We want a crop-spraying drone for the regional plant-protection services. They buy by tender, own the machines for years and lend them to spray crews, so the crew's own hands and ordinary tools have to be enough for folding, filling and repairs. It's a four-rotor or similar multirotor that carries 30 L (30 kg) of liquid and hovers about 8 minutes fully loaded. Ready to fly with the pack but no liquid it should weigh 40 kg, because two people lift it off the truck. Plan on 2,000 a year. It's a middle-priced product: cost matters, but a machine that sits broken in spraying season loses us the next tender.

It has to fold without tools to fit a 1.2 by 1.2 m patch of truck bed, and it must not be able to take off with an arm left unlocked. Crews spray powders that settle as well as clear liquids, so small nozzle holes that clog are a problem. They want to change the drop size in the air, and to empty the tank within one flight. It works outdoors in sun, rain and its own spray, to IP55. It takes the battery pack we already buy: 14 cells, 53.2 V, 30 Ah, 10.2 kg, case 139 x 237 x 312 mm, with a plug that enters from below its overhanging head and a thumb latch. A crew member must be able to swap it in seconds.

We make light-metal and plastic parts and assemble by hand. We can't lay up composites and we don't wind motors, so anything of that sort has to be bought in.

**Design reasoning**

## What the load asks for

The target is 40 kg plus 30 kg of liquid. My parts list adds up to about 45.6 kg with wires and hoses, an estimate still to be weighed, so I size for 75.6 kg.

- Hover: 75.6 × 9.81 / 4 = 185 N per rotor.
- Full thrust: a rotor that gives 172 N at 1,700 rpm gives 172 × (2,200/1,700)² = 288 N at 2,200 rpm. All four at once would lift 1.55 times the weight but draw about 340 A (2,720 W ideal / (0.7 × 0.85) each, at 53.2 V). The battery socket's 300 A holds them to about 1.4 times.
- Bending at the hinge: 288 N × 0.667 m = 192 N m.

## Rotors and layout

| Choice | Taken | Alternative | Why it loses |
|---|---|---|---|
| Rotors | four, 1.30 m | six on the same 2.02 m circle | only 0.96 m each fits with 50 mm gaps; total disc area falls from 5.3 to 4.3 m², so hover takes 10% more power, with two more arms to fold |
| Hinge heights | front 597 mm, rear 484 mm | all level | folded arms would lie 72 mm apart in height, but the rear blades stand 120 mm above their tube |
| Spraying | two spinning discs | boom with nozzles | small holes clog, and drop size is tied to pressure |
| Controllers | on the arms | in the body | long phase leads, and no rotor wash for cooling |

Six rotors might survive a failed motor; four won't. I took four for flight time and simplicity, so the hazard stays open. It needs a fence in the flight controller's software, still to be set up. When a motor fails, the flight controller must stop the other three, for which I allow half a second, still to be tested. Until they stop, three rotors at hover thrust can push the tipping machine sideways, which adds up to 0.75 × 9.81 × 0.5 = 3.7 m/s. The flight controller must therefore hold the machine back from people by (speed + 3.7) × (0.5 + √(2 × height / 9.81)) plus the 1.7 m from its centre to the farthest blade tip: at 7 m/s and 3 m up, (7 + 3.7) × (0.5 + 0.78) + 1.7 = 15.4 m. Field edges may go unsprayed; the buyer must be asked about that.

The front arms fold back beside the tank's shoulders and the rear arms fold forward below and outside the rails. The rails therefore slope about 18° between the two hinge heights.

The battery sits 166 mm ahead of centre and the liquid about 50 mm behind it: 10.2 × 166 = 1,700 kg mm against 30 × 50 = 1,500. If the rest balances, emptying the tank moves the centre of mass about 35 mm, on rotors 1,345 mm apart.

## Turning the rotors

Ideal hover power is 185^1.5 / √(2 × 1.225 × 1.32) = 1,400 W per rotor. With a rotor merit of 0.7 the shaft needs 2,000 W at 1,770 rpm, or 10.8 N m. Full thrust needs about 17 N m. A bought 111 x 28 mm frameless outrunner rated at 12 N m, 26 N m peak, drives the rotor directly. A gearbox would add wear and nothing that I need.

Two sealed 6003 bearings, 27 mm apart, carry the shaft. Lift passes through the shaft's retainer and the bearings to a circlip in the base. Each blade turns on a 10 mm shoulder screw between two 5 mm plates, with acetal washers for friction.

## An arm that locks, and must say so

The arm is a bought 50 x 44 mm carbon tube. At the socket's mouth it sees 288 × 0.547 = 158 N m on a section modulus of 4,900 mm³, or 32 MPa.

An 8 mm fold pin passes through two lugs with centres 57.5 mm apart. If it takes the whole moment, each lug sees 3.3 kN, which is 56 MPa of bearing pressure on 7.5 mm of casting. A lever rolls a steel roller behind a lip and stops 2° past dead centre; a sprung red trigger holds it shut. A screw in the socket sets how hard the lock draws.

An inductive sensor with 2 mm range faces the roller across 0.8 mm. The roller draws back 0.35 mm per degree of lever, so about 3.5° of opening loses the signal. But the lock passes dead centre at 2°, so a lever can stand unlocked and still signal shut. The gap must grow until the signal goes within 2°, or a sensor must watch the trigger. Each arm has its own input to the flight controller.

## Corners that carry the arms

Each hinge base joins an arm, a rail, a cross member and a leg. The base is symmetrical about its mid-plane, so one casting serves all four corners, two of them upside down.

The cross member's end sees 288 N × 0.604 m = 174 N m. Two M6 screws 36 mm apart take this as 4.8 kN; tightened to 12 N m, each clamps with about 10 kN. Hollow dowels round the screws take the frame's twist.

## Liquid, from tank to drop

The tank drops in from above onto sloping pads and level seats. Four shoulder screws in rubber bushes let it vary 1.5 mm a side. A strainer stands in its outlet; below come a tee and two shut-off valves, then two 6 L/min magnetic-drive pumps. A stopped impeller is an open passage, so each pump has a normally closed valve. A two-channel meter follows.

The 88 mm discs hang on folding stalks under the rear motors. Emptying 30 L in 8 minutes takes 1.9 L/min per disc. At 0.06 N m a disc can throw that up to 0.06 / (1,000 × 3.13e-5 × 0.044²) ≈ 990 rad/s, or 9,500 rpm, less what air and bearing drag take. Faster discs would make finer drops but empty the tank too slowly, so the rear motor controllers cap them there and I give up the finest drops.

## Materials and processes at 2,000 a year

| Pieces | Material | Process and what it asks |
|---|---|---|
| Hinge bases, arm sockets, levers, motor bases and bells, motor clamps, controller housings | aluminium A380 | die casting; draft, even walls, machining kept to fits, joint faces and threads |
| Rails, skids, cross tube | 6061-T6 | sawn or bent tube; holes drilled in jigs |
| Cross members | 6063-T6 | sawn profile with solid edges for threads |
| Hub plates | 7075-T6 | laser; pivot holes reamed |
| Decks, sensor bracket | 5052-H32 | laser; tail deck and bracket bent |
| Blades, clips, stalks, seats, pod covers | PA6-GF30 | injection moulding; cored thick sections |
| Nose and tail covers | ASA | injection moulding; stands sun |
| Tank | HDPE | rotational moulding; 3 mm wall, necks welded on |
| Lead seals, controller gaskets, feet, bungs | EPDM | pressed or cut |

At 8,000 hinge bases a year a die beats milling from solid. Without composite lay-up, the blades are moulded.

Stators and magnet rings, arm tubes, bearings, pumps, meter, radars, flight controller and battery socket are bought.

## Power and leads

The pack drops between two guides onto a blade socket. Pins centre it before the contacts meet, and its own latch snaps under their heads. Two busbars feed a pair of 10 mm² leads per arm, through the hinge and inside the tube, where a rubber bung grips them. Slack in the tube feeds the fold. Hoses run outside the rear arms.

Nose and tail are fairings that drain. The two distribution boards under them are potted, the busbars coated and booted, and the plugs sealed.

## Building and mending it

The rear cross member comes first, then the left bases and rail, the front cross member, and the right side. Decks, skids and busbars follow, then the arms with their motors, pods and stalks, covers, tank, hoses, blades and battery.

An arm comes off at one fold pin once its leads and, at the rear, its hose are undone. The tank lifts out after four screws and its hose and sensor connections. Blades change with hand tools.

## Check against the brief

| Target | Verdict |
|---|---|
| 30 L, 30 kg | volume to be tested by filling |
| 40 kg without liquid | **missed**: about 45.6 kg; the castings and arm-mounted housings are the first places to save |
| 8 min loaded hover | to be tested: 4 × 1,400 / (0.7 × 0.85) = 9.4 kW; 80% of 1,596 Wh lasts 8.1 min before pumps and electronics, so there is no margin |
| Folds into 1.2 x 1.2 m | met: about 0.98 m long, under 1.1 m wide |
| Folds without tools | met in layout; hand forces to be tested |
| No take-off unlocked | **not yet**: a lever 2° to 3.5° open still signals shut; sensing to be changed, then the interlock tested |
| Tank emptied in one flight | to be tested: at their cap of 9,500 rpm the discs have no torque left for drag, so the cap must come down to suit |
| Drop size set in the air | by disc speed up to the lowered cap, without the finest drops; spectrum to be tested |
| IP55 | to be tested, as are sun and spray on tank, nylon and seals |
| Pack swap in seconds | no tools or loose plugs; to be timed |
| Middle price | not costed; parts, dies and labour to be priced before release |
| Powders that settle | no nozzle holes to clog, but nothing stirs the tank: a stirrer or a return hose from the pumps must be added |
| Filling and repairs by crew | 102 mm filler mouth, 0.75 m up; arms, tank and blades unscrew; to be tried with a crew |
| Years of service | not shown: fatigue of blades and arm joints to be worked out |

Weak spots: the front and rear discs clear each other by only about 50 mm, and the rear tips pass the tank at 38 mm. Neither gap is proved until step 1 below is done. Glass-filled nylon blades need a spin test, wet and hot, before flight.

## To do next

None of this is in the model that follows; all three steps hold up its release.

1. Measure blade gaps and control in gusts, fully loaded on a tether. A gap that could close needs longer arms; if 1.4 times the weight is too little (about 2 is usual), the load must be limited in wind.
2. Take out 5.6 kg: hover then draws 4 × 1,250 / (0.7 × 0.85) = 8.4 kW and lasts 9.1 min before pumps and electronics. If castings that light are too weak, will the buyer accept a lift without the pack, at 35.4 kg, and a hover with no margin over 8 min?
3. Change the lock's sensing, add the stirrer or return hose, lower the discs' cap and set up the fence, then test each.

design.py (build123d, millimetres) builds the pieces and their assembly, and ends with product, the parts list, where each made piece names the folder of its shop programs. Its other words: bodies: what moves as one, the first standing still; joins: how the copies of a body hold; joints: a tree, each at 0 in the pose drawn; stops: copies that meet at the end of a range; springs: their two ends; order: each copy with the way it comes from, and how far; show: about six seconds of the product at work; carries: the load of its use; yearly: how many are made in a year; spec: the ratings, loads, sizes and flows of such a product; drives: what moves each axis; tools: tool points with their payload; balances: it walks, flies, swims or balances; harnesses: wires and cables with their ends, holds and runs, cut to length. Part 1 of 5:

FILE: design.py
"""Folding crop-spraying quadcopter, 30 L. +x points aft, +y to the aircraft's right."""
from collections import namedtuple
from functools import cache
from itertools import combinations
from math import atan2, copysign, cos, degrees, radians, sin, sqrt, tan

from build123d import *


# ---------------------------------------------------------------- sizes
DRAFT, LONG_DRAFT = 1.0, 0.6
COVER_WALL = 2.5
PITCH = {3: 0.5, 4: 0.7, 5: 0.8, 6: 1.0, 8: 1.25, 10: 1.5, 12: 1.25}
CLEAR = {3: 3.4, 4: 4.5, 5: 5.5, 6: 6.6, 8: 8.4}

# Skeleton: the middle of each arm socket's inboard face, and the arm from there to the rotor axis
ROOT_X, FRONT_Y, REAR_Y, FRONT_Z, REAR_Z = 293, 240, 180, 597, 484
HINGE_TILT, ARM_SWEEP, ARM_LENGTH = 7, 55, 667
FOLD = (130, 130, 121, 121)
ROTOR_PHASE = (87, 98, 99, 98)
TUBE_D, TUBE_BORE, TUBE_SEAT, TUBE_START, TUBE_OVER = 50, 44, 50.2, 33, 40
SLEEVE_D, SLEEVE_LENGTH, SLEEVE_AT = 54, 54, (178, 178, 214, 214)

# Hinge base; its x runs along the aircraft, its y outboard
BASE_HALF, BASE_STOCK, BASE_ROOM, BASE_IN, BASE_SEAT, BASE_END = 32.5, 1.3, 25, -58, -18, -108.5
BUTT_HALF, BUTT_WALL, BUTT_GAP, LUG_GAP, LUG_R, LUG_MILLED = 31, 7, 0.5, 25, 11, 8.5
BASE_PADS, BASE_RELIEF = [(-66, -45), (-5, 5)], 3.8  # thick behind the lugs and round the leg screws
FOLD_PIN_Y, FOLD_PIN_D, BUSH_D, BUSH_LENGTH, BUSH_FLANGE = 46, 8, 12, 14, 1.9
BEAM_X, BEAM_W, BEAM_H, BEAM_WALL, BEAM_VOID, BEAM_SCREW_Z = -42, 20, 50, 2.5, 24, 18
BEAM_BOSS, BEAM_NECK, BEAM_WEB, BEAM_THREAD = 15, (-5.5, 2), 5, 22  # a cross member seats on two bosses; a neck ties each to the wall, a web to a rail screw's boss
BEAM_DOWEL, BEAM_DOWEL_DEPTH = (8, 16, 0.75), 8  # a hollow spring dowel, ISO 13337, round each screw takes the frame's twist
RAIL_X, RAIL_SCREW_PITCH = -84, (36, 28)
RAIL_PIN, RAIL_PIN_PITCH, RAIL_PIN_DEPTH = (8, 20), 34, 14  # two coiled pins, ISO 8750, take the arm's 125 N m into the rail at 3.7 kN each
RAIL_W, RAIL_H, RAIL_WALL, RAIL_END, ACCESS_D = 20, 60, 3, -56, 11
LEG_X, LEG_SCREW_Y, LEG_SCREW_SPAN, LEG_OFFSET, LEG_LEAN = -28, -35, 56, 27, 9

# Arm socket and lock; x runs along the arm, y toward the fold pin
SOCKET_HALF, SOCKET_BLOCK, SOCKET_LENGTH, SOCKET_D, FORK_HALF, KNUCKLE_HALF = 32.2, 74, 120, 57.5, 26, 23
PANEL_END, PANEL_HALF, PANEL_FLOOR, SET_SCREW_X = 69, 27.4, 29.2, 55
ROLLER_AT, ROLLER_D, ROLLER_HALF, TOGGLE, TOGGLE_ANGLE, PAST_CENTRE, LEVER_OPEN = (-12, -38), 10, 18.5, 20, 22, 2, 60
LEVER_BACK, LEVER_WALL, LEVER_END, LEVER_HEEL = -61, 3, 118, 4
TRIGGER_AT, TRIGGER_END, TRIGGER_HALF, TRIGGER_OPEN, SPRING_X, SPRING_SEAT = (72, -52), 139, 11.8, 16, 90, -45
LEVER_PIN_D, ROLLER_PIN_D, TRIGGER_PIN_D, PIN_KNURL = 6, 5, 4, 4.5
STOP_Y, STOP_BOSS, STOP_DEPTH = -27.5, 14, 24  # the stop screw sets how hard the lock draws
LOCK_SENSOR, LOCK_SENSOR_PITCH, LOCK_SENSOR_DROP, LOCK_GAP = 8, 24, 10.5, 0.8  # it faces the steel roller, which draws back 0.35 mm for each degree of the lever

# Drive; z is measured from the arm tube's axis
CLAMP_HALF, CLAMP_Y, CLAMP_X, POST_X, CLAMP_GAP, CLAMP_SEAT, CLAMP_WALL = 38, 31.5, 31, 13, 1, 10, 3.5
SADDLE_PIN, SADDLE_PIN_TOP = (6, 12), 33.5  # a knurled dowel sets the rotor's axis on the tube
MOTOR_FOOT, MOTOR_EAR, MOTOR_EAR_Z, TOWER_D, TOWER_TOP = 42, 69.2, 46, 44, 88
BEARING, BEARING_SEAT, SHAFT_D = (17, 35, 10), 34.98, 16.985  # 6003-2RS C3, pressed into an N7 bore; the g6 shaft slides in by hand
BEARING_Z, CIRCLIP_D, CIRCLIP_T, CIRCLIP_GROOVE = (47, 74), 37, 1.5, 1.6  # DIN 472
STATOR_D, STATOR_Z, STATOR_STACK, STATOR_TEETH, MAGNETS = 111, 58, 28, 36, 42
CAN_D, CAN_BORE, CAN_Z, CAN_TOP = 122, 117, 55, 92
BELL_TOP, SPIGOT_Z, HUB_Z, SHAFT_HEAD_D, SHAFT_SHORT = 97, 87, 107, 22, 0.5  # the shaft ends short, so that its retainer clamps both inner rings and their spacer
FAN_D, FAN_VANES, FAN_SCREW_R, FAN_TOP, FAN_VENT = 154, 12, 33, 101.5, (6, 7, 7.5)  # a vent's width, height and angle off the middle between two vanes
HUB_PLATE, HUB_SCREW_PITCH, BLADE_PIVOT, BLADE_BOLT_D = (138, 40, 5), (34, 22), 49, 10
BLADE_ROOT_D, BLADE_ROOT_T, BLADE_WASHER_T = 40, 14, 1
# Blade: distance from its pivot, chord, sweep back, rise, pitch, thickness. The shank leaves the root at the root's own thickness
BLADE_ROWS = [(8, 35, 0, 0, 0, 13.2), (38, 42, 1, 0, 8, 12.6), (66, 68, 7, 0.5, 18, 10.5), (95, 95, 13, 1, 19, 7.8), (130, 103, 14, 2, 18, 5.7), (200, 97, 12, 3.5, 15.5, 5.3),
              (300, 83, 9, 4, 13, 5), (400, 69, 7, 3, 11, 4.4), (485, 56, 6, 0, 9, 3.8), (540, 46, 8, -4, 8, 3.2), (577, 32, 16, -10, 7, 2.5), (599, 12, 30, -16, 7, 1.8)]
BLADE_CAMBER, BLADE_EDGE = 0.045, 0.9
# The shank is cored from above, which leaves ribs along it on a whole underside
FLUTE_W, FLUTE_PITCH, FLUTE_FLOOR = 2.2, 5.6, 4
FLUTES = [(-5, 62, 104), (-4, 48, 116), (-3, 0.8, 11), (-3, 28, 126), (-2, 1.2, 131), (-1, 8, 132), (0, 8, 132), (1, 1.2, 131), (2, 0.8, 126), (3, 52, 116)]  # lane, from, to
# Pod cover: height, inboard end, outboard end, half width, corner radius
POD_ROWS = [(-37.5, -100, 72, 35, 22), (8, -105, 75, 48, 36), (32, -112, 77, 71.5, 67), (53, -112.6, 77.6, 72.1, 67.6)]
POD_MOUTH = [(-41, -39), (-96, 40), (-97, 54)]
POD_SCREW_PITCH, POD_LEAD_X = (50, 14), 55

# Motor controller, on top of the tube
ESC_X, ESC_LENGTH, ESC_WIDTH, ESC_FLOOR, ESC_RIM, ESC_TOP, ESC_FINS = -162, 140, 72, 26, 29, 62, 7
ESC_BOARD, ESC_BOARD_Z, ESC_NOTCH, ESC_HOLE_X, ESC_HOLE_Y = (116, 66), 33, (12, 23), (-54, 13, 54), 27
ESC_COVER_PITCH, ESC_EAR_PITCH, ESC_EAR_D, ESC_EAR_H = (129, 61), (56, 79), 8, 5
GASKET_T, GASKET_GAP, GASKET_W, GASKET_STOP_D = 1, 0.75, 3, 5.2  # the cover is screwed down on stops
ESC_SLOT_X, ESC_SLOT, LINER_WALL, LINER_FLOOR = -216, (20, 24), 1.2, 26
ESC_PAD_X, ESC_PAD, ESC_PAD_GAP = (-142.5, -112), (14, 42, 1.5), 1.1  # one under each row of transistors, squeezed by a quarter
PHASE_PITCH, TERMINAL, TERMINAL_PINS, TERMINAL_HOLE, LUG_T = 14, (10, 10, 6), 4.435, 1.85, 1  # REDCUBE WP-THRBU M5
ESC_TERMINALS = [(-31, 26), (-31, -26), *[(33, k * PHASE_PITCH) for k in (-1, 0, 1)]]  # plus, minus and the phases
POWER_LEAD_D, BUS_CABLE_D, POD_LEAD_D, LEAD_GRIP = 6.5, 4, 4.4, 0.3  # the seals' holes are smaller by the grip
LINER_LEADS = [((2, 5.2), POWER_LEAD_D), ((2, -5.2), POWER_LEAD_D), ((-6, 0), BUS_CABLE_D)]
LEAD_SEAL, LEAD_SEAL_X, LEAD_SEAL_Z, ESC_MOUTH, POD_LEAD_Y = (7, 52.8, 15), -93.5, 43.5, 50, -21  # two like halves close the cover's mouth
BUNG_X, BUNG_LENGTH, BUNG_BORE = -275, 16, 12
STRAP_X, STRAP_LENGTH, STRAP_PITCH = -155, 52, 38

# Spray stalk
STALK_PIVOT, STALK_FOLD, STALK_FLAT, CLEVIS_GAP, CLEVIS_HALF, CLEVIS_FLANGE = -83, 90, 13, 15, 19.5, 3.5
STALK_ROWS = [(15.5, -62), (17.5, -208), (32.7, -256), (33.2, -295)]  # radius, height
HEAD_TOP, HEAD_FLOOR, HEAD_D, HEAD_SCREW_Z, HEAD_INLET_Z, HEAD_CHANNEL_R = -261, -346, 58, -269, -312, 22.2
SPRAY_MOTOR, SPRAY_MOTOR_PITCH, SPRAY_SHAFT_D = (32, 44), 19, 6
RUBBER_WASHER, RUBBER_WASHER_T = (20, 8.2), 2.5
DISC_D, DISC_Z, DISC_VANES = 88, -356, 24

# Skids: corners of the centre line between the two leg sockets
SKID_D, SKID_WALL, SKID_BEND, LEG_DEPTH, LEG_FLANGE, LEG_BOLT_Z, LEG_STRAIGHT = 30, 2, 66, 56, 8, -32, (72, 70)  # bend radius
FOOT_D, FOOT_LENGTH, FOOT_SCREW_Z = 42, 40, 24.5
SKID_CORNERS = [(-423, 250, 160), (-331, 272, 21), (-219, 272, 21), (-114, 252, 143), (180, 240, 143), (277, 248, 21), (462, 248, 21)]
FOOT_X = (-274, 333)
CROSS_TUBE_D, CROSS_TUBE_WALL, CROSS_TUBE_Z, TEE_SCREWS, TEE_PLATE, TEE_BOSS = 22, 1.5, 160, [(29, 25), (36, -12.5), (-24, 0)], 4.3, 12

# Battery, 14 cells, 30 Ah
BATTERY, BATTERY_X, BATTERY_Z = (139, 237, 312), -166.5, 352
GUIDE_Y, GUIDE_HALF, GUIDE_WALL, GUIDE_RIB, GUIDE_TOP, GUIDE_SCREW_Z, TONGUE_X = 120, 50, 3, 27, 622, (578, 608), 30
PLUG_X, PLUG_Z, PLUG_TOP, PLUG_GAP, PLUG_SCREW_Y = -254.5, 630, 642, 1.5, 52
CONTACT, CONTACT_PITCH, CONTACT_PLAY = (14, 2, 11), 8, 0.3  # the pack's sprung jaws close the play
GUIDE_PIN_D, GUIDE_PIN_Y, GUIDE_PIN_TOP, GUIDE_PIN_NECK, GUIDE_PIN_GROOVE = 7, 38, 663, 4, (650.5, 655.5)  # the pins centre the pack before the blades enter
LATCH_Z, LATCH_T, LATCH_TRAVEL, LATCH_BUTTON_X = 652, 2, 3, -198  # the pack may sit 1.5 mm high or low
BUSBAR_T, BUSBAR_W, BUSBAR_HALF, BUSBAR_STEM_Y, BUSBAR_FEED_X = 5, 18, 60, 14, (-284, -296)
BUSBARS = {"plus": (-314, 642, 1), "minus": (-340, 630, -1)}  # cross bar's x, underside, side of its stem
BUSBAR_STUDS = (-51, -27, 0, 27, 51)
FUSE_BLOCK, BOOT_D, BOOT_H, BOOT_WALL = (18, 36, 32), 16, 10, 1.2

# Tank: corners of its two halves, on one side
TANK_WALL, TANK_R, TANK_BLEND, TANK_SIDE, TANK_SHELF, TANK_PAD_T = 3, 12, 4, 158, 545, 6
TANK_BELLY = [(-92, 125, 650), (-70, 158, 650), (135, 158, 650), (174, 115, 650), (-92, 125, 350), (-70, 158, 350), (95, 158, 350), (135, 158, 392), (174, 115, 433), (-66, 74, 307), (-30, 55, 276), (24.5, 55, 276)]
TANK_CORNER = [(220, 200), (296, 140)]  # the rear blades' tips pass it at 38 mm
TANK_SHOULDER = [(-92, 160, 700), (-66, 200, 682), (60, 200, 672), (*TANK_CORNER[0], 634), (*TANK_CORNER[1], 625), (-75, 160, 714), (62, 160, 700), (258, 160, 655), (-70, 60, 724), (120, 60, 722), (262, 60, 690)]
TANK_SCREW_X, TANK_SCREW = (-20, 110), (6, 12)  # shoulder screws, ISO 7379, seat on the inserts and slide in rubber bushes
TANK_BUSH = (10, 14, 7)  # neck, flange, flange's height: the tank may be 1.5 mm a side wider or narrower
FILLER_AT, FILLER_TILT, FILLER_D, FILLER_MOUTH = (193, 0, 750), 12, 120, 102
SUMP_AT, SUMP_TILT, SUMP_D, SUMP_MOUTH = (-60, 0, 280), -140, 64, 46
FILLER_CAP, SUMP_CAP = (FILLER_D, 32, 18), (SUMP_D, 14, 12)  # thread, depth, grips
NECK_LENGTH, NECK_PITCH, NECK_SPIGOT = 12, 3, 2
HOSE_D, HOSE_BORE, NOZZLE_HOSE_D, FITTING_D, FITTING_DEPTH, FITTING_THREAD = 12, 8, 8, 19, 12, 12
VALVE_AT, VALVE_TILT, PUMP_INLET_TILT = (41, 122, 266), 18, 42

# Nose and tail, measured in the planes of the front and the rear hinges
DECK_T, DECK_Z, DECK_BEND_R, NOSE_BROW, NOSE_TIP = 2.5, -25, 3, -23, -169.3
NOSE_BODY = [(-172, 66, -55), (-167, 118, -55), (-107, 158, -55), (-56, 169, -55), (-20, 172, -55), (52, 172, -55), (-167, 65, 3), (-153, 113, 30), (-98, 154, 32), (-50, 165, 44),
             (-20, 168, 48), (50, 168, 48), (-150, 62, 38), (-85, 104, 64), (0, 104, 84), (49, 104, 84)]
NOSE_CROWN = [(-150, 66, 20), (48, 100, 20), (-146, 58, 44), (-84, 56, 79), (12, 56, 104), (46, 56, 101), (46.5, 92, 82), (0, 92, 82)]
NOSE_WING = [(-30, 108, -55), (-22, 208, -55), (70, 208, -55), (70, 108, -55), (-18, 204, 62), (67, 204, 62), (8, 136, 98), (8, 188, 98), (62, 188, 98), (62, 136, 98)]
NOSE_POSTS = [(-76, 116, 60), (-132, 82, 50)]  # x, y, length
RTK_AT, AERIAL_AT, AERIAL_LENGTH = (37, 162, 98), (-36, 156), 212
AERIAL_STUD, AERIAL_SOCKET = (8, 8), 11  # the stud ends in an SMA socket, which passes the nut
NOSE_PANEL = [(8, 0), (69, 0), (58, 38, 2), (11, 18, 2)]  # raised on each cheek
TRAY_X, TRAY_HALF, TRAY_FLOOR, TRAY_SCREWS = (-112, 22), 72, -104, [(-88, 80), (2, 80)]
RIB_T, RIB_DEPTH, NOSE_RIB_Y, TAIL_RIB_Y = 8, 15, 93, 20  # the ribs keep the decks from shaking with the rotors
NOSE_RIB_X, TAIL_RIB_X, TAIL_RIB_Z = (-120, -40, 20), (-60, 14, 102), (-57, -98)  # their screws
NOSE_DECK_SCREW_Y, TAIL_DECK_SCREW_Y = (NOSE_RIB_Y, 135), (TAIL_RIB_Y, 90)
HUB_BOARD, HUB_BOARD_X, SPRAY_BOARD, SPRAY_BOARD_X, BOARD_T, BOARD_EDGE = (80, 100), -34, (56, 84), 72, 1.6, 4.5
PAN_FLOOR, PAN_WALL, PAN_GAP, PAN_SEAT, POTTING = 5.5, 1.5, 0.7, 9, 5  # each hub is potted in a pan, to this depth over its board
PILOT, PILOT_X, PILOT_PITCH, DAMPER_H = (52, 96, 20), -114, (40, 84), 8  # flight controller
PILOT_LEADS = [(PILOT[0] / 2 - 2.5, y) for y in (-18, -3, 28)]
RECEIVER, RECEIVER_PITCH = (14, 60, 36), 70
SENSOR_T, SENSOR_HALF, SENSOR_TOP, SENSOR_WEB, SENSOR_FOOT, SENSOR_X, SENSOR_LEAN = 4, 30, 32, 98, 28, -120, 15  # sheet thickness
SENSOR_SCREW, RADAR, RADAR_DROP, RADAR_PITCH, CAMERA, CAMERA_PITCH = (-143, 18), (24, 78, 72), 54, 44, (58, 86, 46), 30
ALTIMETER, ALTIMETER_X, ALTIMETER_PITCH = (104, 72, 16), -36, 70
TAIL_BODY = [(-56, 119, -25), (30, 114, -25), (128, 90, -25), (148, 56, -25), (-54, 112, 50), (30, 107, 46), (116, 78, 24), (134, 50, 22)]
TAIL_POST, TAIL_WELL_Y, REAR_RADAR_X = (104, 62, 35), 80, 124
PUMP_AT, PUMP_FOOT, PUMP_END, PUMP_SCREW_Y, PUMP_HEAD_Y, APRON_HALF = (-118, -120), 30, 108, (24, 60), 93, 26
METER, METER_X, METER_PITCH = (62, 104, 44), 14, 36

# Plugs' pins
TAGS, PAYLOAD_BUS, MOTOR_BUS = ("FL", "FR", "RL", "RR"), ["CAN2_H", "CAN2_L"], ["CAN1_H", "CAN1_L"]
PINOUTS = {
    "supply": ["VPILOT", "VSENSORS", "VPUMP_L", "VPUMP_R", *["GND"] * 4], "controller": [*MOTOR_BUS, "THROTTLE", "GND"], "pod": ["VPOD", "GND", "PWM", "TACHO"],
    "payload supply": ["VPUMP_L", "VPUMP_R", "+12V_SENSORS", *["GND"] * 3], "payload": [*PAYLOAD_BUS, "LOCK_RL", "LOCK_RR", "VALVE_L", "VALVE_R", "LEVEL", "GND"],
    "sensor": ["+12V_SENSORS", "GND", *PAYLOAD_BUS], "level": ["+12V_SENSORS", "GND", "LEVEL"], "camera": ["+12V_CAMERA", "GND", "VIDEO"],
    "pilot": ["+12V_PILOT", "GND", "TX", "RX", *MOTOR_BUS, *PAYLOAD_BUS], "switches": [*[f"SHUT_{tag}" for tag in TAGS], "VALVE_L", "VALVE_R", "LEVEL", "GND"],
    "throttles": [f"THROTTLE_{tag}" for tag in TAGS], "receiver": ["+12V_PILOT", "GND", "TX", "RX", "VIDEO", "GND"],
    **{f"motor {tag}": [*MOTOR_BUS, f"THROTTLE_{tag}", "GND"] for tag in TAGS}, **{f"lock {tag}": ["+12V_SENSORS", "GND", f"LOCK_{tag}"] for tag in TAGS},
    **{f"pump {s}": [f"VPUMP_{s}", "GND", *PAYLOAD_BUS] for s in "LR"}, **{f"valve {s}": [f"VPUMP_{s}", f"COIL_{s}"] for s in "LR"},
}
UNIT_PINS = {"level": (1, 3, 4)}  # supply, return and output of an M8 sensor plug, IEC 61076-2-104
# The two hubs' sealed JST JWPF sockets: their bodies by pins; use, place and turn on the board
SOCKET_BODY = {2: (8.1, 7), 3: (8.4, 9), 4: (8.4, 11), 6: (12.8, 9.8), 8: (12.5, 11.8)}
HUB_SOCKETS = {
    "J1": ("supply", (-31, 13), 180), "J2": ("payload supply", (24, -30), 0), "J14": ("payload", (24, 30), 0),
    "J3": ("motor FL", (4, -43), 90), "J4": ("motor FR", (4, 43), 270), "J5": ("motor RL", (20, -43), 90), "J6": ("motor RR", (20, 43), 270),
    "J7": ("lock FL", (-10, -43), 90), "J8": ("lock FR", (-10, 43), 270), "J9": ("pilot", (-31, -3), 180), "J15": ("switches", (-31, -18), 180), "J16": ("throttles", (-31, 28), 180),
    "J10": ("receiver", (30, 13), 0), "J11": ("sensor", (-21, -36), 180), "J12": ("sensor", (-21, 36), 180), "J13": ("camera", (-32, -33), 180),
}
SPRAY_SOCKETS = {
    "J1": ("payload supply", (4, -16), 0), "J9": ("payload", (4, 16), 0), "J2": ("pump L", (-21, -26), 0), "J3": ("pump R", (-21, 26), 0), "J10": ("valve L", (-21, -13), 0), "J11": ("valve R", (-21, 13), 0),
    "J4": ("sensor", (-21, 0), 0), "J5": ("sensor", (21, 0), 180), "J6": ("lock RL", (-8, -35), 90), "J7": ("lock RR", (-8, 35), 270), "J8": ("level", (4, 0), 90),
}

# Mounts for cable ties
MOUNT_HOLE, MOUNT_HEIGHT = 6.5, {"Tie mount": 7, "Stand-off tie mount": 38, "Hose saddle": 6}
RAIL_MOUNT_X, NOSE_MOUNTS, NOSE_STAND_OFF, TAIL_MOUNT, HOSE_SADDLE_X = (-168, 105, 244), [(-44, 104), (-104, 108)], (-17, 147), (-19, 35), (-507, -380, -260)
HOSE_SADDLE_DIP = (50, 15, 0)  # below the tube's aft side

# ---------------------------------------------------------------- frames
X, Y, Z = Vector(1, 0, 0), Vector(0, 1, 0), Vector(0, 0, 1)
SIDES = (-1, 1)


def point(frame, *at):
    return (frame * Pos(*at)).position


def way(frame, along):
    return point(frame, *along) - frame.position


def polar(r, angle, about=(0, 0)):
    return about[0] + r * cos(radians(angle)), about[1] + r * sin(radians(angle))


def swung(x, y):
    """A point of the arm's plan, in the hinge base's."""
    return polar(x, ARM_SWEEP, polar(y, ARM_SWEEP + 90))


def grid(pitch, x=0, y=0):
    return [(x + i * pitch[0] / 2, y + j * pitch[1] / 2) for i in SIDES for j in SIDES]


def both_sides(points):
    return [(p[0], s * p[1], *p[2:]) for p in points for s in SIDES]


def around(points):
    """A closed outline from its half."""
    return [*points, *[(p[0], -p[1], *p[2:]) for p in reversed(points)]]


def frame(origin, x, near_z):
    x = Vector(x).normalized()
    return Location(Plane(origin, x, near_z - x * near_z.dot(x)))


def facing(at, along):
    """The place of a screw whose shank points along."""
    along = Vector(along).normalized()
    return Location(Plane(at, along.cross(Y if abs(along.Y) < 0.9 else Z), -along))


ARMS = ("front left", "front right", "rear left", "rear right")
FRONT = Pos(-ROOT_X, 0, FRONT_Z) * Rot(0, -HINGE_TILT, 0)
REAR = Pos(ROOT_X, 0, REAR_Z) * Rot(0, -HINGE_TILT, 0)
CORNERS = [FRONT * Pos(0, -FRONT_Y) * Rot(0, 0, 180), FRONT * Pos(0, FRONT_Y) * Rot(0, 180, 0), REAR * Pos(0, -REAR_Y) * Rot(180, 0, 0), REAR * Pos(0, REAR_Y)]
UPRIGHT = (1, -1, -1, 1)  # two corners take the same hinge upside down; the upright two turn clockwise
HINGES = [corner * Rot(0, 0, ARM_SWEEP) for corner in CORNERS]
PODS = [frame(point(hinge, ARM_LENGTH, 0, 0), way(hinge, X), Z) for hinge in HINGES]
ROTORS = [pod * Rot(0, 0, phase) for pod, phase in zip(PODS, ROTOR_PHASE)]
BLADE_Z = HUB_Z + HUB_PLATE[2] + BLADE_WASHER_T + BLADE_ROOT_T / 2
BLADES = [rotor * Rot(0, 0, a) * Pos(BLADE_PIVOT, 0, BLADE_Z) for rotor in ROTORS for a in (0, 180)]
HEADS = [PODS[2] * Rot(0, 0, 90), PODS[3] * Rot(0, 0, -90)]  # the inlet faces aft

FOLD_PIN = swung(0, FOLD_PIN_Y)
LEVER_AT = polar(-TOGGLE, TOGGLE_ANGLE, ROLLER_AT)
RAIL_Y = REAR_Y + BASE_SEAT + RAIL_W / 2
RAIL_ENDS = point(FRONT, -RAIL_X, 0, 0), point(REAR, RAIL_X, 0, 0)
RAIL_SLOPE = degrees(atan2(RAIL_ENDS[0].Z - RAIL_ENDS[1].Z, RAIL_ENDS[1].X - RAIL_ENDS[0].X))
RAILS = [Pos(0, s * RAIL_Y, (FRONT_Z + REAR_Z) / 2) * Rot(0, RAIL_SLOPE, 0) for s in SIDES]
RAIL_MITRE = RAIL_SLOPE + HINGE_TILT
RAIL_HALF = (RAIL_ENDS[1] - RAIL_ENDS[0]).length / 2 + (RAIL_END - RAIL_X) / cos(radians(RAIL_MITRE))
FILLER, SUMP = Pos(*FILLER_AT) * Rot(0, FILLER_TILT, 0), Pos(*SUMP_AT) * Rot(0, SUMP_TILT, 0)
DECK_UNDER = DECK_Z - DECK_T


def rail_z(x, above=0.0):
    """The height of a line that runs so far above the rail's middle."""
    return RAILS[0].position.Z - x * tan(radians(RAIL_SLOPE)) + above / cos(radians(RAIL_SLOPE))


def lean(length, angle=DRAFT):
    return length * tan(radians(angle))


# ---------------------------------------------------------------- sketches and features
CUT, KEEP, ASIDE = Mode.SUBTRACT, Mode.INTERSECT, Mode.PRIVATE
Drilled = namedtuple("Drilled", "at along d depth kind", defaults=["plain"])  # kind: plain, blind, ream, tap, blind tap


def at_z(z):
    return Plane.XY.offset(z)


def at_y(y):
    return Plane.XZ.offset(-y)


def at_x(x):
    return Plane.YZ.offset(x)


def outline(points, plane=Plane.XY, r=0):
    """A sketch through corners (u, v) or (u, v, radius)."""
    if sum(a[0] * b[1] - a[1] * b[0] for a, b in zip([points[-1], *points], points)) < 0:
        points = points[::-1]
    corners, runs = [Vector(*p[:2]) for p in points], []
    for k, (p, c) in enumerate(zip(points, corners)):
        radius = p[2] if len(p) > 2 else r
        a, b = (corners[k - 1] - c).normalized(), (corners[(k + 1) % len(corners)] - c).normalized()
        half = radians(a.get_angle(b)) / 2
        runs.append([c + a * radius / tan(half), c + (a + b).normalized() * radius * (1 / sin(half) - 1), c + b * radius / tan(half)] if radius else [c])
    edges = []
    for last, run in zip([runs[-1], *runs], runs):
        if (run[0] - last[-1]).length > 1e-6:
            edges.append(Edge.make_line(last[-1], run[0]))
        if len(run) == 3:
            edges.append(Edge.make_three_point_arc(*run))
    return plane.from_local_coords(Face(Wire(edges)))


def rectangle(u0, u1, v0, v1, plane=Plane.XY, r=0):
    return outline([(u0, v0), (u1, v0), (u1, v1), (u0, v1)], plane, r)


def panel(size, at=(0, 0), plane=Plane.XY, r=0):
    return rectangle(at[0] - size[0] / 2, at[0] + size[0] / 2, at[1] - size[1] / 2, at[1] + size[1] / 2, plane, r)


def circle(d, at=(0, 0), plane=Plane.XY):
    return Face(Wire.make_circle(d / 2, Plane(plane.from_local_coords(tuple(at[:2])), plane.x_dir, plane.z_dir)))


def hexagon(flats, plane=Plane.XY):
    return outline([polar(flats / sqrt(3), a) for a in range(0, 360, 60)], plane)


def pull(sketches, by, draft=0.0, mode=Mode.ADD):
    """Extrudes by a vector, narrowing by the draft."""
    faces = [f if f.normal_at().dot(by) > 0 else -f for f in (sketches if isinstance(sketches, list) else [sketches])]
    return extrude(faces, by.length, taper=draft, mode=mode)


def through(sketch, half, mode=Mode.ADD):
    return extrude(sketch.translate(sketch.normal_at() * -half), 2 * half, mode=mode)


def spin(points, mode=Mode.ADD):
    """Revolves a half section (radius, z) about z."""
    return revolve(outline(points, Plane.XZ), Axis.Z, mode=mode)


def pilot_depth(hole):
    return hole.depth + (3 * PITCH[hole.d] + 0.3 * hole.d if hole.kind == "blind tap" else 0.3 * hole.d if hole.kind == "blind" else 0)


def drill(holes):
    cutters = []
    for hole in holes:
        tip = hole.d - PITCH[hole.d] if hole.kind == "blind tap" else 0
        rest = [(tip / 2, hole.depth), (tip / 2, pilot_depth(hole) - 0.3 * tip)] if tip else []
        section = outline([(0, -0.3), (hole.d / 2, -0.3), (hole.d / 2, hole.depth), *rest, (0, pilot_depth(hole))], Plane.XZ)
        cutters.append(facing(hole.at, -hole.along) * Solid.revolve(section, 360, Axis.Z))
    add(cutters, mode=CUT)


def faceted(corners, inset=0.0, r=0.0):
    """The convex body over the corners, its facets moved in by inset and its edges rounded."""
    corners, facets = [Vector(p) for p in corners], {}
    for a, b, c in combinations(corners, 3):
        normal = (b - a).cross(c - a)
        if normal.length > 1:
            for n in (normal.normalized(), -normal.normalized()):
                if all(n.dot(p - a) < 0.02 for p in corners) and all(n.dot(m) < 0.999999 for m, _ in facets.values()):
                    facets[len(facets)] = n, a
    body = Solid.make_box(4000, 4000, 4000, Plane((-2000, -2000, -2000)))
    for n, a in facets.values():
        body = body.split(Plane(a - n * (r or inset), z_dir=n), Keep.BOTTOM)
    return body.offset_3d([], r - inset) if r else body


def inside_corners(body):
    """The sharp concave edges."""
    normals = {}
    for face in body.faces():
        for edge in face.edges():
            normals.setdefault(edge, []).append(face.normal_at(edge @ 0.5))
    return [edge for edge, n in normals.items() if n[0].get_angle(n[-1]) > 3 and body.is_inside(edge @ 0.5 + (n[0] - n[-1]).normalized() / 2)]


def make_ring(outer, bore, length):
    with BuildPart() as ring:
        spin([(bore / 2, 0), (outer / 2, 0), (outer / 2, length), (bore / 2, length)])
    return ring.part


def mirrored(part, about=Plane.XZ):
    with BuildPart() as other:
        add(part.mirror(about))
    return other.part


# ---------------------------------------------------------------- hinge and lock
BUTT_EDGE = swung(-BUTT_GAP, -BUTT_HALF)
BASE_HEEL = swung((BASE_IN + BUTT_HALF * cos(radians(ARM_SWEEP))) / sin(radians(ARM_SWEEP)), -BUTT_HALF)
LIP_TOUCH = polar(ROLLER_D / 2, TOGGLE_ANGLE - PAST_CENTRE, ROLLER_AT)
LIP_FACE = [polar(s, TOGGLE_ANGLE - PAST_CENTRE - 90, LIP_TOUCH) for s in (6, -4)]
LIP = [swung(*p) for p in ((-BUTT_GAP, -22), (-BUTT_GAP, LIP_FACE[0][1]), *LIP_FACE, (-6, -21))]
RAIL_SCREWS = grid(RAIL_SCREW_PITCH, RAIL_X)
RAIL_PINS = [(RAIL_X + s * RAIL_PIN_PITCH / 2, 0) for s in SIDES]
RAIL_SEATS = (BASE_SEAT, -Y), (BASE_IN, Y)
LOCK_SENSOR_Y = swung(*ROLLER_AT)[1]
LOCK_SEATS = {s: Pos(0, LOCK_SENSOR_Y, s * (BASE_ROOM - lean(LOCK_SENSOR_Y - BASE_IN))) * Rot(90 - s * (90 + DRAFT), 0, 0) for s in SIDES}
LOCK_SCREWS = [(0, s * LOCK_SENSOR_PITCH / 2, BASE_HALF - BASE_ROOM + lean(LOCK_SENSOR_Y - BASE_IN)) for s in SIDES]
LOCK_HOLES = {s: [Drilled(point(seat, x, y, z + s * lean(y)), way(seat, -Z), CLEAR[3], z + 0.5) for x, y, z in LOCK_SCREWS] for s, seat in LOCK_SEATS.items()}
BEAM_SCREWS = [(BEAM_X, s * BEAM_SCREW_Z) for s in SIDES]
LEG_SCREWS = [(LEG_X + s * LEG_SCREW_SPAN / 2, LEG_SCREW_Y) for s in SIDES]
BASE_HOLES = [Drilled((*FOLD_PIN, BASE_HALF), -Z, FOLD_PIN_D, 2 * BASE_HALF, "ream"),
              *[Drilled((x, y, s * BASE_HALF), Z * -s, 6, 8, "tap") for x, y in LEG_SCREWS for s in SIDES],
              *[Drilled((x, BASE_SEAT, z), -Y, CLEAR[6], BASE_SEAT - BASE_IN) for x, z in BEAM_SCREWS],
              *[Drilled((x, BASE_IN, z), Y, BEAM_DOWEL[0], BEAM_DOWEL_DEPTH + 1, "blind") for x, z in BEAM_SCREWS],
              *[Drilled((x, y, z), along, 5, 13, "blind tap") for x, z in RAIL_SCREWS for y, along in RAIL_SEATS],
              *[Drilled((x, BASE_SEAT, z), -Y, RAIL_PIN[0], BASE_SEAT - BASE_IN) for x, z in RAIL_PINS], *LOCK_HOLES[1], *LOCK_HOLES[-1]]


def hinge_base_slab():
    return pull(rectangle(-130, 60, -BASE_HALF - BASE_STOCK, BASE_HALF + BASE_STOCK, at_y(BASE_IN)), Y * 100, LONG_DRAFT, ASIDE)


@cache
def hinge_base_outside():
    x, y = FOLD_PIN
    with BuildPart() as base:
        through(outline([(x - LUG_R - 6.8, BASE_SEAT - 1), (x + LUG_R + 0.8, BASE_SEAT - 1), (x + LUG_R - 0.2, y + LUG_R, 10.5), (x - LUG_R + 0.2, y + LUG_R, 10.5)]), 40)
        pull(panel((60, 2 * LUG_GAP - 0.4), (x, 0), at_y(y + LUG_R)), Y * -60, LONG_DRAFT, CUT)
        through(outline([(BASE_END, BASE_IN), BASE_HEEL, BUTT_EDGE, swung(-BUTT_GAP, BUTT_HALF), (-34, 8, 6), (-35, BASE_SEAT, 1.5), (BASE_END + 0.7, BASE_SEAT, 3)]), 40)
        add(hinge_base_slab(), mode=KEEP)
    return base.part


def lip_slab():
    return pull(rectangle(0, 60, -17.5, 17.5, at_y(BASE_IN)), Y * 60, DRAFT, ASIDE)


@cache
def hinge_base_casting():
    with BuildPart() as base:
        add(hinge_base_outside())
        with BuildPart(mode=CUT):  # the room, open to the inside
            through(outline([(BASE_END + 3.5, BASE_IN), (50, BASE_IN), swung(-BUTT_WALL, -60), (*swung(-BUTT_WALL, 27), 2), (-29, 4.5, 2), (-30, BASE_SEAT - 4, 3),
                             (-44, BASE_SEAT - 4), (-50, BASE_SEAT - 6), (-66, BASE_SEAT - 6), (-66.1, BASE_SEAT - 4), (BASE_END + 4.2, BASE_SEAT - 4, 1.5)]), 40)
            roof = BASE_ROOM + BASE_RELIEF
            pads = [p for a, b in BASE_PADS for p in ((a - BASE_RELIEF, roof), (a, BASE_ROOM), (b, BASE_ROOM), (b + BASE_RELIEF, roof))]
            pull(outline(around([(-130, roof), *pads, (60, roof)]), at_y(BASE_IN)), Y * 80, DRAFT, KEEP)
        reach = Y * (BASE_IN - BASE_SEAT + 3)
        pull([circle(d, p, at_y(BASE_SEAT - 3)) for d, places in ((9.8, RAIL_SCREWS), (BEAM_BOSS, BEAM_SCREWS), (13.4, RAIL_PINS)) for p in places], reach, LONG_DRAFT)
        pull([panel((3, 2 * BASE_ROOM + 8), (x, 0), at_y(BASE_SEAT - 3)) for x in (RAIL_SCREWS[-1][0], BEAM_X)], reach, LONG_DRAFT)
        pull([rectangle(x + BEAM_NECK[0], x + BEAM_NECK[1], z, copysign(roof + 1, z), at_y(BASE_SEAT - 3)) for x, z in BEAM_SCREWS], reach, LONG_DRAFT)
        pull([rectangle(RAIL_SCREWS[-1][0], x, z, z - copysign(BEAM_WEB, z), at_y(BASE_SEAT - 3)) for x, z in BEAM_SCREWS], reach + Y, LONG_DRAFT)
        pull([circle(d, p, at_y(BASE_IN)) for d, places in ((6, BEAM_SCREWS), (7, RAIL_PINS)) for p in places], Y * (BASE_SEAT - BASE_IN), LONG_DRAFT, CUT)
        with BuildPart():  # the lip that the roller goes behind
            through(outline(LIP), 20)
            add(lip_slab(), mode=KEEP)
        pull(rectangle(-21, 12, -20, 20, at_y(-26), 9), Y * 46, DRAFT, CUT)  # cable window
    return base.part


def make_hinge_base():
    with BuildPart() as base:
        add(hinge_base_casting())
        Box(400, 400, 2 * BASE_HALF, mode=KEEP)
        pull(rectangle(FOLD_PIN[0] - 20, FOLD_PIN[0] + 20, -LUG_GAP, LUG_GAP, at_y(FOLD_PIN[1] - LUG_MILLED)), Y * 30, mode=CUT)
        drill(BASE_HOLES)
    return base.part


HEEL = LEVER_HEEL + 1.3, LEVER_BACK + LEVER_WALL - LEVER_AT[1]
FORK_STOP = polar(HEEL[0], -LEVER_OPEN, polar(HEEL[1], 90 - LEVER_OPEN, LEVER_AT))  # where the open lever's heel lands
PANELS = {1: 27, -1: 7}  # where the ribbed panel starts, on the pin side and on the lock side
SOCKET_HOLES = [Drilled((0, FOLD_PIN_Y, KNUCKLE_HALF), -Z, BUSH_D, 2 * KNUCKLE_HALF, "ream"), Drilled((*LEVER_AT, SOCKET_HALF), -Z, LEVER_PIN_D, 2 * SOCKET_HALF, "ream"),
                *[Drilled((SET_SCREW_X, 0, s * SOCKET_HALF), Z * -s, 6, 10, "tap") for s in SIDES]]
STOP_HOLE = Drilled((0, STOP_Y, 0), X, 8, 13, "blind tap")


def socket_panel(side):
    return pull(rectangle(PANELS[side] - 0.5, PANEL_END + 0.5, -PANEL_HALF - 0.5, PANEL_HALF + 0.5, at_y(side * 60), 2.5), Y * side * (PANEL_FLOOR - 60), DRAFT, ASIDE)


def socket_recess(side):
    top = at_z(side * 40)
    return pull(rectangle(16, PANEL_END + 1, -16, 16, top, 3), Z * side * (PANEL_FLOOR - 40), 3, ASIDE) - pull(circle(10, (SET_SCREW_X, 0), top), Z * -side * 12, -3, ASIDE)


def knuckle_core():
    return pull(circle(BUSH_D - 0.4, (0, FOLD_PIN_Y), at_z(30)), Z * -(31 + KNUCKLE_HALF), LONG_DRAFT, ASIDE)


@cache
def arm_socket_casting():
    stop_x, stop_y = FORK_STOP
    with BuildPart() as socket:
        through(outline([(stop_x - 3, -38, 4), (stop_x - 3, stop_y + lean(3), 1), (0, stop_y + lean(stop_x)), (PANEL_END - 4, -28), (0, -28), (0, -BUTT_HALF - 1)]), 40)  # fork for the lever
        through(outline(around([(-50, FORK_HALF + lean(50)), (0, FORK_HALF), (70, FORK_HALF + lean(70))]), Plane.XZ), 70, CUT)
        through(outline(around([(0, BUTT_HALF), (SOCKET_BLOCK, BUTT_HALF - lean(SOCKET_BLOCK))])), 40)
        through(outline(around([(-50, SOCKET_HALF - lean(50)), (0, SOCKET_HALF), (80, SOCKET_HALF - lean(80))]), Plane.XZ), 70, KEEP)
        pull(rectangle(-42, -25, -11, 11, at_x(PANEL_END - 1), 2), X * (SOCKET_BLOCK - PANEL_END + 1), 2)  # eye for the trigger
        add([slide(s) for slide in (socket_panel, socket_recess) for s in SIDES], mode=CUT)
        pull(rectangle(-37, -31, -7, 7, at_x(SOCKET_BLOCK), 1), X * -8, 2, CUT)
        for side, start in PANELS.items():  # crossed ribs
            w, h, middle = (PANEL_END - start) / 2 - 0.3, PANEL_HALF - 0.3, Plane(((start + PANEL_END) / 2, side * PANEL_FLOOR, 0), X, -Y)
            pockets = [[(i * 2.2, 0), (i * w, 2.2 - h), (i * w, h - 2.2)] for i in SIDES] + [[(i * 1.5, j * 3.7), (i * 1.5, j * h), (i * (w - 2.2), j * h)] for i in SIDES for j in SIDES]
            pull([outline(p, middle, 1.5) for p in pockets], Y * -side * 14, 2, CUT)
        pull(circle(SOCKET_D, plane=at_x(2)), X * (SOCKET_BLOCK - 4))
        pull(circle(SOCKET_D, plane=at_x(SOCKET_BLOCK)), X * (SOCKET_LENGTH - SOCKET_BLOCK), LONG_DRAFT)
        pull(circle(STOP_BOSS, (STOP_Y, 0), Plane.YZ), X * STOP_DEPTH, DRAFT)
        with BuildPart():  # knuckle
            through(outline([(0, 29), (PANELS[1] - 1, 29), (PANELS[1] - 1.1, 31), polar(LUG_R - 0.05, 38, (0, FOLD_PIN_Y)), (0, FOLD_PIN_Y)]), 30)
            pull([rectangle(20, 60, 2 * s, 15.5 * s, at_x(PANELS[1])) for s in SIDES], X * (6.5 - PANELS[1]), DRAFT, CUT)
            through(circle(2 * LUG_R, (0, FOLD_PIN_Y)), 30)
            add(knuckle_core(), mode=CUT)
            through(outline(around([(-20, KNUCKLE_HALF + 0.3), (0, KNUCKLE_HALF + 0.8), (PANELS[1], KNUCKLE_HALF + 0.3)]), Plane.XZ), 70, KEEP)
        pull(rectangle(-12.5, 24.7, -26.5, 26.5, Plane.YZ, 4.5), X * (PANELS[1] - 3.5), 2, CUT)
        pull(rectangle(-11, 13, -26, 26, Plane.YZ, 5), X * (TUBE_START - 3), 2, CUT)
        pull(circle(TUBE_D - 0.6, plane=at_x(SOCKET_LENGTH)), X * (TUBE_START - SOCKET_LENGTH), 0.55, CUT)
        with BuildPart(mode=CUT):  # the cables' way, past the stop screw's boss
            pull(rectangle(-26.5, 0, -26.5, 26.5, Plane.YZ, 3), X * (PANELS[-1] - 4), 2)
            revolve(outline([(0, 0), (0, TUBE_BORE / 2 + 1), (TUBE_START, TUBE_BORE / 2), (TUBE_START, 0)]), Axis.X)
            pull(circle(STOP_BOSS, (STOP_Y, 0), Plane.YZ), X * TUBE_START, -DRAFT, CUT)
        pull(circle(6, (STOP_Y, 0), Plane.YZ), X * (STOP_DEPTH - 7), DRAFT, CUT)
    return socket.part


def make_arm_socket():
    with BuildPart() as socket:
        add(arm_socket_casting())
        revolve(outline([(TUBE_START, 0), (TUBE_START, TUBE_SEAT / 2), (SOCKET_LENGTH - 0.6, TUBE_SEAT / 2), (SOCKET_LENGTH, TUBE_SEAT / 2 + 0.6), (SOCKET_LENGTH, 0)]), Axis.X, mode=CUT)
        pull([rectangle(-20, PANELS[1], s * KNUCKLE_HALF, s * 30, at_y(BUTT_HALF + 0.5)) for s in SIDES], Y * 30, mode=CUT)
        drill([*SOCKET_HOLES, STOP_HOLE])
    return socket.part


def make_fold_bush():
    with BuildPart() as bush:
        spin([(FOLD_PIN_D / 2 + 0.01, BUSH_FLANGE), (8, BUSH_FLANGE), (8, 0), (BUSH_D / 2 + 0.02, 0), (BUSH_D / 2 + 0.02, 0.5 - BUSH_LENGTH), (BUSH_D / 2 - 0.5, -BUSH_LENGTH), (FOLD_PIN_D / 2 + 0.01, -BUSH_LENGTH)])
    return bush.part


LEVER_SPINE = [(LEVER_AT[0] - 7.5, LEVER_AT[1] - 4), (LEVER_AT[0] + LEVER_HEEL, LEVER_BACK), (LEVER_END, LEVER_BACK)]
LEVER_HOLES = [Drilled((*LEVER_AT, 25), -Z, LEVER_PIN_D + 0.1, 50), *[Drilled((*ROLLER_AT, 25 * s), Z * -s, ROLLER_PIN_D, 6, "ream") for s in SIDES], *[Drilled((*TRIGGER_AT, 17.2 * s), Z * -s, TRIGGER_PIN_D, 6, "ream") for s in SIDES]]


@cache
def lock_lever_casting():
    heel = LEVER_AT[0] + LEVER_HEEL
    with BuildPart() as lever:
        pull(outline(around([(-50, 25.2), (10, 25.2), (58, 17.2), (130, 17.2)]), at_y(LEVER_BACK)), Y * 32, DRAFT)
        pull(outline(around([(-60, 20), (8, 20), (57, 12.6), (140, 12.6)]), at_y(LEVER_BACK + 33)), Y * (LEVER_WALL - 33), DRAFT, CUT)
        through(outline([*LEVER_SPINE, (LEVER_END - 0.3, -51, 3), (66, -41), (6, lean(6) - BUTT_HALF), (0, -BUTT_HALF), (-18, -31.6, 5), (LEVER_AT[0] - 7, -39, 5)]), 30, KEEP)
        with BuildPart():  # a cross bar, whose bevelled ends stop it on the fork
            for s in SIDES:
                pull(rectangle(heel, heel + 12, -31, 31, at_y(LEVER_BACK), 1), Y * s * LEVER_WALL, DRAFT)
            split(bisect_by=Plane(Vector(LEVER_AT) + HEEL, z_dir=Vector(polar(1, 90 + LEVER_OPEN))), keep=Keep.BOTTOM)
        pull(circle(4, (SPRING_X, 0), at_y(LEVER_BACK + LEVER_WALL)), Y * 2.5, 5)
    return lever.part


def make_lock_lever():
    with BuildPart() as lever:
        add(lock_lever_casting())
        drill(LEVER_HOLES)
    return lever.part


ROLLER_BORE = ROLLER_PIN_D + 0.1


def make_lock_roller():
    with BuildPart() as roller:
        Cylinder(ROLLER_D / 2, 2 * ROLLER_HALF)
        chamfer(roller.edges().filter_by(GeomType.CIRCLE), 0.5)
        Hole(ROLLER_BORE / 2)
    return roller.part


def make_trigger():
    x, y = TRIGGER_AT
    floor, face = LEVER_BACK + LEVER_WALL, SOCKET_BLOCK + 0.1
    with BuildPart() as trigger:
        body = [(x - 11, floor), (x - 7.5, floor), (x - 5, y - 3.5), (x + 4.8, y - 5.3, 3), (x + 5.5, SPRING_SEAT, 1), (121, SPRING_SEAT, 6), (TRIGGER_END, -51.3), (TRIGGER_END, -47), (122, SPRING_SEAT + 4.2, 8),
                (face + 4, SPRING_SEAT + 4.2), (face, SPRING_SEAT + 2), (x - 4.8, y + 4.5, 3), (x - 6, y), (x - 11, y - 3)]
        pull(outline(body), Z * 6.5, LONG_DRAFT)
        pull(circle(8, TRIGGER_AT), Z * TRIGGER_HALF, LONG_DRAFT)
        pull(outline([(face, -45), (face + 4.2, -44), (face + 4.2, -32), (face + 1, -32), (face - 3, -35.8), (face - 3, -36.8), (face, -36.9)]), Z * 5.5, LONG_DRAFT)  # hook with its lead-in
        pull(circle(TRIGGER_PIN_D + 0.45, TRIGGER_AT, at_z(TRIGGER_HALF)), Z * -TRIGGER_HALF, LONG_DRAFT, CUT)
        pull(circle(2.6, (x + 3.6, y + 6), at_z(6.5)), Z * -5, 2, CUT)
        mirror(about=Plane.XY)
    return trigger.part


def make_lock_sensor():
    """Hangs from the roof of the hinge base and senses along x."""
    with BuildPart() as sensor:
        pull(panel((LOCK_SENSOR, LOCK_SENSOR_PITCH + 7), r=2), Z * -8)
        pull(panel((LOCK_SENSOR, LOCK_SENSOR), (0, -LOCK_SENSOR_DROP), at_x(-LOCK_SENSOR / 2), 1), X * (LOCK_SENSOR / 2 + swung(*ROLLER_AT)[0] - ROLLER_D / 2 - LOCK_GAP))
        drill([Drilled((x, y, 0), -Z, 3, 7) for x, y, _ in LOCK_SCREWS])
    return sensor.part


def make_arm_sleeve():
    return make_ring(SLEEVE_D, TUBE_D, SLEEVE_LENGTH)


def make_arm_tube(k):
    """Along x from the hinge; the cable slot lies under the motor controller."""
    top = way(PODS[k].inverse() * HINGES[k], Z)
    with BuildPart() as tube:
        revolve(rectangle(TUBE_START - ARM_LENGTH, TUBE_OVER, TUBE_BORE / 2, TUBE_D / 2 - 0.02), Axis.X)
        pull(panel(ESC_SLOT, (ESC_SLOT_X, 0), r=8), Z * TUBE_D, mode=CUT)
        drill([Drilled(X * (SET_SCREW_X - ARM_LENGTH) + top * TUBE_D / 2, -top, 6.2, TUBE_D), Drilled(Z * TUBE_D / 2, -Z, SADDLE_PIN[0] + 0.1, 5)])
    return tube.part


# ---------------------------------------------------------------- frame
CLIP_HALF, CLIP_WALL, CLIP_SCREW_X, CLIP_MOUTH = 12, 4, 22, 52.1
SEAT_X, SEAT_SCREW_X, SEAT_FLOOR = (112, 232), (158, 208), 4
RAIL_NUT = (7, 10, 1)  # M5 rivet nut: hole, head, head's height


def clip_frames(k):
    """The clip's foot on the rail, and the middle of the folded arm's sleeve as seen from it."""
    folded = HINGES[k] * Pos(0, FOLD_PIN_Y) * Rot(0, 0, FOLD[k]) * Pos(SLEEVE_AT[k], -FOLD_PIN_Y)
    at, side = folded.position, SIDES[k % 2]
    up = way(FRONT, Z)
    rise = (at.Z - rail_z(at.X)) / (up.Z + up.X * tan(radians(RAIL_SLOPE)))
    foot = Pos(at.X - up.X * rise, side * (RAIL_Y + RAIL_W / 2), at.Z - up.Z * rise) * Rot(0, -HINGE_TILT, 0) * Rot(0, 0, 90 - 90 * side)
    return foot, (abs(at.Y) - RAIL_Y - RAIL_W / 2, rise)


CLIPS = [clip_frames(k)[0] for k in range(4)]
CLIP_HOLES = [Drilled((s * CLIP_SCREW_X, CLIP_WALL, 0), -Y, CLEAR[5], CLIP_WALL) for s in SIDES]
TANK_SCREWS = [(x, rail_z(x)) for x in TANK_SCREW_X]

def rail_holes(side):
    k = SIDES.index(side)
    own, holes = RAILS[k].inverse(), []

    def wall(at, toward, d):
        x, _, z = point(own, *at)
        holes.append(Drilled((x, toward * RAIL_W / 2, z), Y * -toward, d, RAIL_WALL + 1))

    def pair(at, toward, d=CLEAR[5], access=ACCESS_D):  # a clearance hole in one wall, and a hole for the head and key in the other
        wall(at, -toward, access)
        wall(at, toward, d)

    for x, z in RAIL_SCREWS:
        pair(point(CORNERS[k], x, 0, z), side)
        pair(point(CORNERS[k + 2], x, 0, z), -side)
    for x, z in RAIL_PINS:
        wall(point(CORNERS[k], x, 0, z), side, RAIL_PIN[0])
        wall(point(CORNERS[k + 2], x, 0, z), -side, RAIL_PIN[0])
    for z in GUIDE_SCREW_Z:
        pair((BATTERY_X, 0, z), -side)
    for x, z in TANK_SCREWS:
        pair((x, 0, z), -side, TANK_BUSH[0], TANK_BUSH[1] + 1)
    holes += [Drilled(point(own * clip, s * CLIP_SCREW_X, 0, 0), Y * -side, RAIL_NUT[0], RAIL_WALL + 1) for clip in CLIPS[k::2] for s in SIDES]
    holes += [Drilled((x, 0, -RAIL_H / 2), Z, MOUNT_HOLE, RAIL_WALL + 1) for x in RAIL_MOUNT_X]
    return holes + [Drilled((x, 0, RAIL_H / 2), -Z, RAIL_NUT[0], RAIL_WALL + 1) for x in SEAT_SCREW_X]


def make_rail(side):
    skew = lean(RAIL_H, RAIL_MITRE)
    with BuildPart() as rail:
        through(panel((RAIL_W, RAIL_H), plane=Plane.YZ), 300)
        through(panel((RAIL_W - 2 * RAIL_WALL, RAIL_H - 2 * RAIL_WALL), plane=Plane.YZ), 300, CUT)
        through(outline([(-RAIL_HALF + skew, -RAIL_H), (RAIL_HALF + skew, -RAIL_H), (RAIL_HALF - skew, RAIL_H), (-RAIL_HALF - skew, RAIL_H)], Plane.XZ), RAIL_W, KEEP)
        drill(rail_holes(side))
    return rail.part


FRONT_BEAM, REAR_BEAM = FRONT * Pos(-BEAM_X, 0), REAR * Pos(BEAM_X, 0)


def beam_holes(half, deck_y):
    return ([Drilled((0, s * half, z), Y * -s, *hole) for s in SIDES for hole in ((BEAM_DOWEL[0], BEAM_DOWEL_DEPTH, "blind"), (6, BEAM_THREAD, "blind tap")) for _, z in BEAM_SCREWS]
            + [Drilled((0, s * y, -BEAM_H / 2), Z, 4, 14, "tap") for s in SIDES for y in deck_y])


FRONT_BEAM_HOLES = (beam_holes(FRONT_Y + BASE_IN, NOSE_DECK_SCREW_Y)
                    + [Drilled(point(FRONT_BEAM.inverse(), PLUG_X, s * PLUG_SCREW_Y, PLUG_Z - 3), way(FRONT_BEAM.inverse(), -Z), 4, 15, "tap") for s in SIDES]
                    + [Drilled((-BEAM_W / 2, s * RECEIVER_PITCH / 2, -BEAM_SCREW_Z), X, 3, 8, "blind tap") for s in SIDES])
REAR_BEAM_HOLES = beam_holes(REAR_Y + BASE_IN, TAIL_DECK_SCREW_Y) + [Drilled((0, s * TAIL_WELL_Y, BEAM_H / 2), -Z, 4, 14, "tap") for s in SIDES]


def beam_section():
    return panel((BEAM_W, BEAM_H), plane=Plane.XZ, r=1) - panel((BEAM_W - 2 * BEAM_WALL, BEAM_VOID), plane=Plane.XZ, r=3)


def make_cross_member(half, holes):
    with BuildPart() as beam:
        through(beam_section().face(), half)
        drill(holes)
    return beam.part


@cache
def arm_clip_moulding(k):
    y, z = centre = clip_frames(k)[1]
    up = 1 if z > 0 else -1
    truss = [(1, -22 * up), (y - 4, z - 28 * up), (y - 28, z + 8 * up), (1, 22 * up)]
    with BuildPart() as clip:
        pull(outline(truss, Plane.YZ), X * CLIP_HALF, DRAFT)
        window = offset(outline(truss, at_x(CLIP_HALF)), -3.4, mode=ASIDE).face()
        pull(window, X * (1.5 - CLIP_HALF), DRAFT, CUT)
        pull(circle(SLEEVE_D + 2 * CLIP_WALL + 1, centre, Plane.YZ), X * CLIP_HALF, DRAFT)
        pull(circle(SLEEVE_D + 2 * lean(CLIP_HALF, 5), centre, at_x(CLIP_HALF)), X * -CLIP_HALF, 5, CUT)
        mouth = [(y, z - CLIP_MOUTH / 2), (y + 10, z - CLIP_MOUTH / 2), (y + 14, z - 34), (y + 50, z - 34), (y + 50, z + 34), (y + 14, z + 34), (y + 10, z + CLIP_MOUTH / 2), (y, z + CLIP_MOUTH / 2)]
        pull(outline(mouth, at_x(CLIP_HALF)), X * -CLIP_HALF, DRAFT, CUT)
        loft([rectangle(0, CLIP_WALL + 0.25, -25, 25, Plane.YZ), rectangle(0, CLIP_WALL - 0.15, -8, 8, at_x(CLIP_SCREW_X + 9))], ruled=True)
        pull(circle(RAIL_NUT[1] + 0.8, (CLIP_SCREW_X, 0), Plane.XZ), Y * RAIL_NUT[2], 5, CUT)
        mirror(about=Plane.YZ)
    return clip.part


def make_arm_clip(k):
    with BuildPart() as clip:
        add(arm_clip_moulding(k))
        drill(CLIP_HOLES)
    return clip.part


def make_tank_seat():
    """A wedge on the rail, level on top."""
    shelf = Plane(RAILS[0].inverse() * Pos(0, 0, TANK_SHELF))
    with BuildPart() as seat:
        pull(rectangle(SEAT_X[0] + 12, SEAT_X[1], -RAIL_W / 2, RAIL_W / 2, at_z(RAIL_H / 2), 4), Z * 60, DRAFT)
        pull([rectangle(a, b, -7.5, 7.5, at_z(RAIL_H / 2 + 60), 2) for a, b in ((SEAT_X[0] + 15, 184), (186, SEAT_X[1] - 3))], Z * (SEAT_FLOOR - 60), LONG_DRAFT, CUT)
        for d, depth in ((CLEAR[5] + 0.2, SEAT_FLOOR), (RAIL_NUT[1] + 0.8, RAIL_NUT[2])):
            pull([circle(d, (x, 0), at_z(RAIL_H / 2)) for x in SEAT_SCREW_X], Z * depth, DRAFT, CUT)
        split(bisect_by=shelf, keep=Keep.BOTTOM)
    return seat.part


def make_tank_pad():
    with BuildPart() as pad:
        pull(panel((RAIL_W, TANK_PAD_T), plane=at_x(-90)), X * 170)
    return pad.part


def make_battery_guide():
    """Its y runs outboard from the face that the battery slides on."""
    reach, foot = RAIL_Y - RAIL_W / 2 - GUIDE_Y, BATTERY_Z - 10
    with BuildPart() as guide:
        pull(rectangle(-GUIDE_HALF, GUIDE_HALF, foot, GUIDE_TOP, Plane.XZ, 4), Y * GUIDE_WALL, DRAFT)
        ribs = [rectangle(x - 1.1, x + 1.1, foot + 2, GUIDE_TOP - 2, at_y(GUIDE_WALL)) for x in (-47, -24, 0, 24, 47)]
        pull(ribs + [panel((94, 2.2), (0, z), at_y(GUIDE_WALL)) for z in (foot + 3.1, *GUIDE_SCREW_Z)], Y * (GUIDE_RIB - GUIDE_WALL), LONG_DRAFT)
        pull([circle(12.5, (0, z), at_y(GUIDE_WALL)) for z in GUIDE_SCREW_Z], Y * (reach - GUIDE_WALL), DRAFT)
        pull([circle(7.5, (0, z), Plane.XZ) for z in GUIDE_SCREW_Z], Y * (reach - 18), DRAFT, CUT)
        pull([circle(4, (0, z), at_y(reach)) for z in GUIDE_SCREW_Z], Y * -15, 0.5, CUT)
        pull(rectangle(-46, 46, BATTERY_Z - 3.5, BATTERY_Z, Plane.XZ, 1), Y * -22, 0.5)  # ledge
        pull([rectangle(x - 1.2, x + 1.2, foot + 1, BATTERY_Z - 2, Plane.XZ) for x in (-42, -14, 14, 42)], Y * -20, DRAFT)
        pull([rectangle(s * TONGUE_X - 1.5, s * TONGUE_X + 1.5, BATTERY_Z - 2, GUIDE_TOP - 4, Plane.XZ, 1.2) for s in SIDES], Y * -6, DRAFT)
    return guide.part
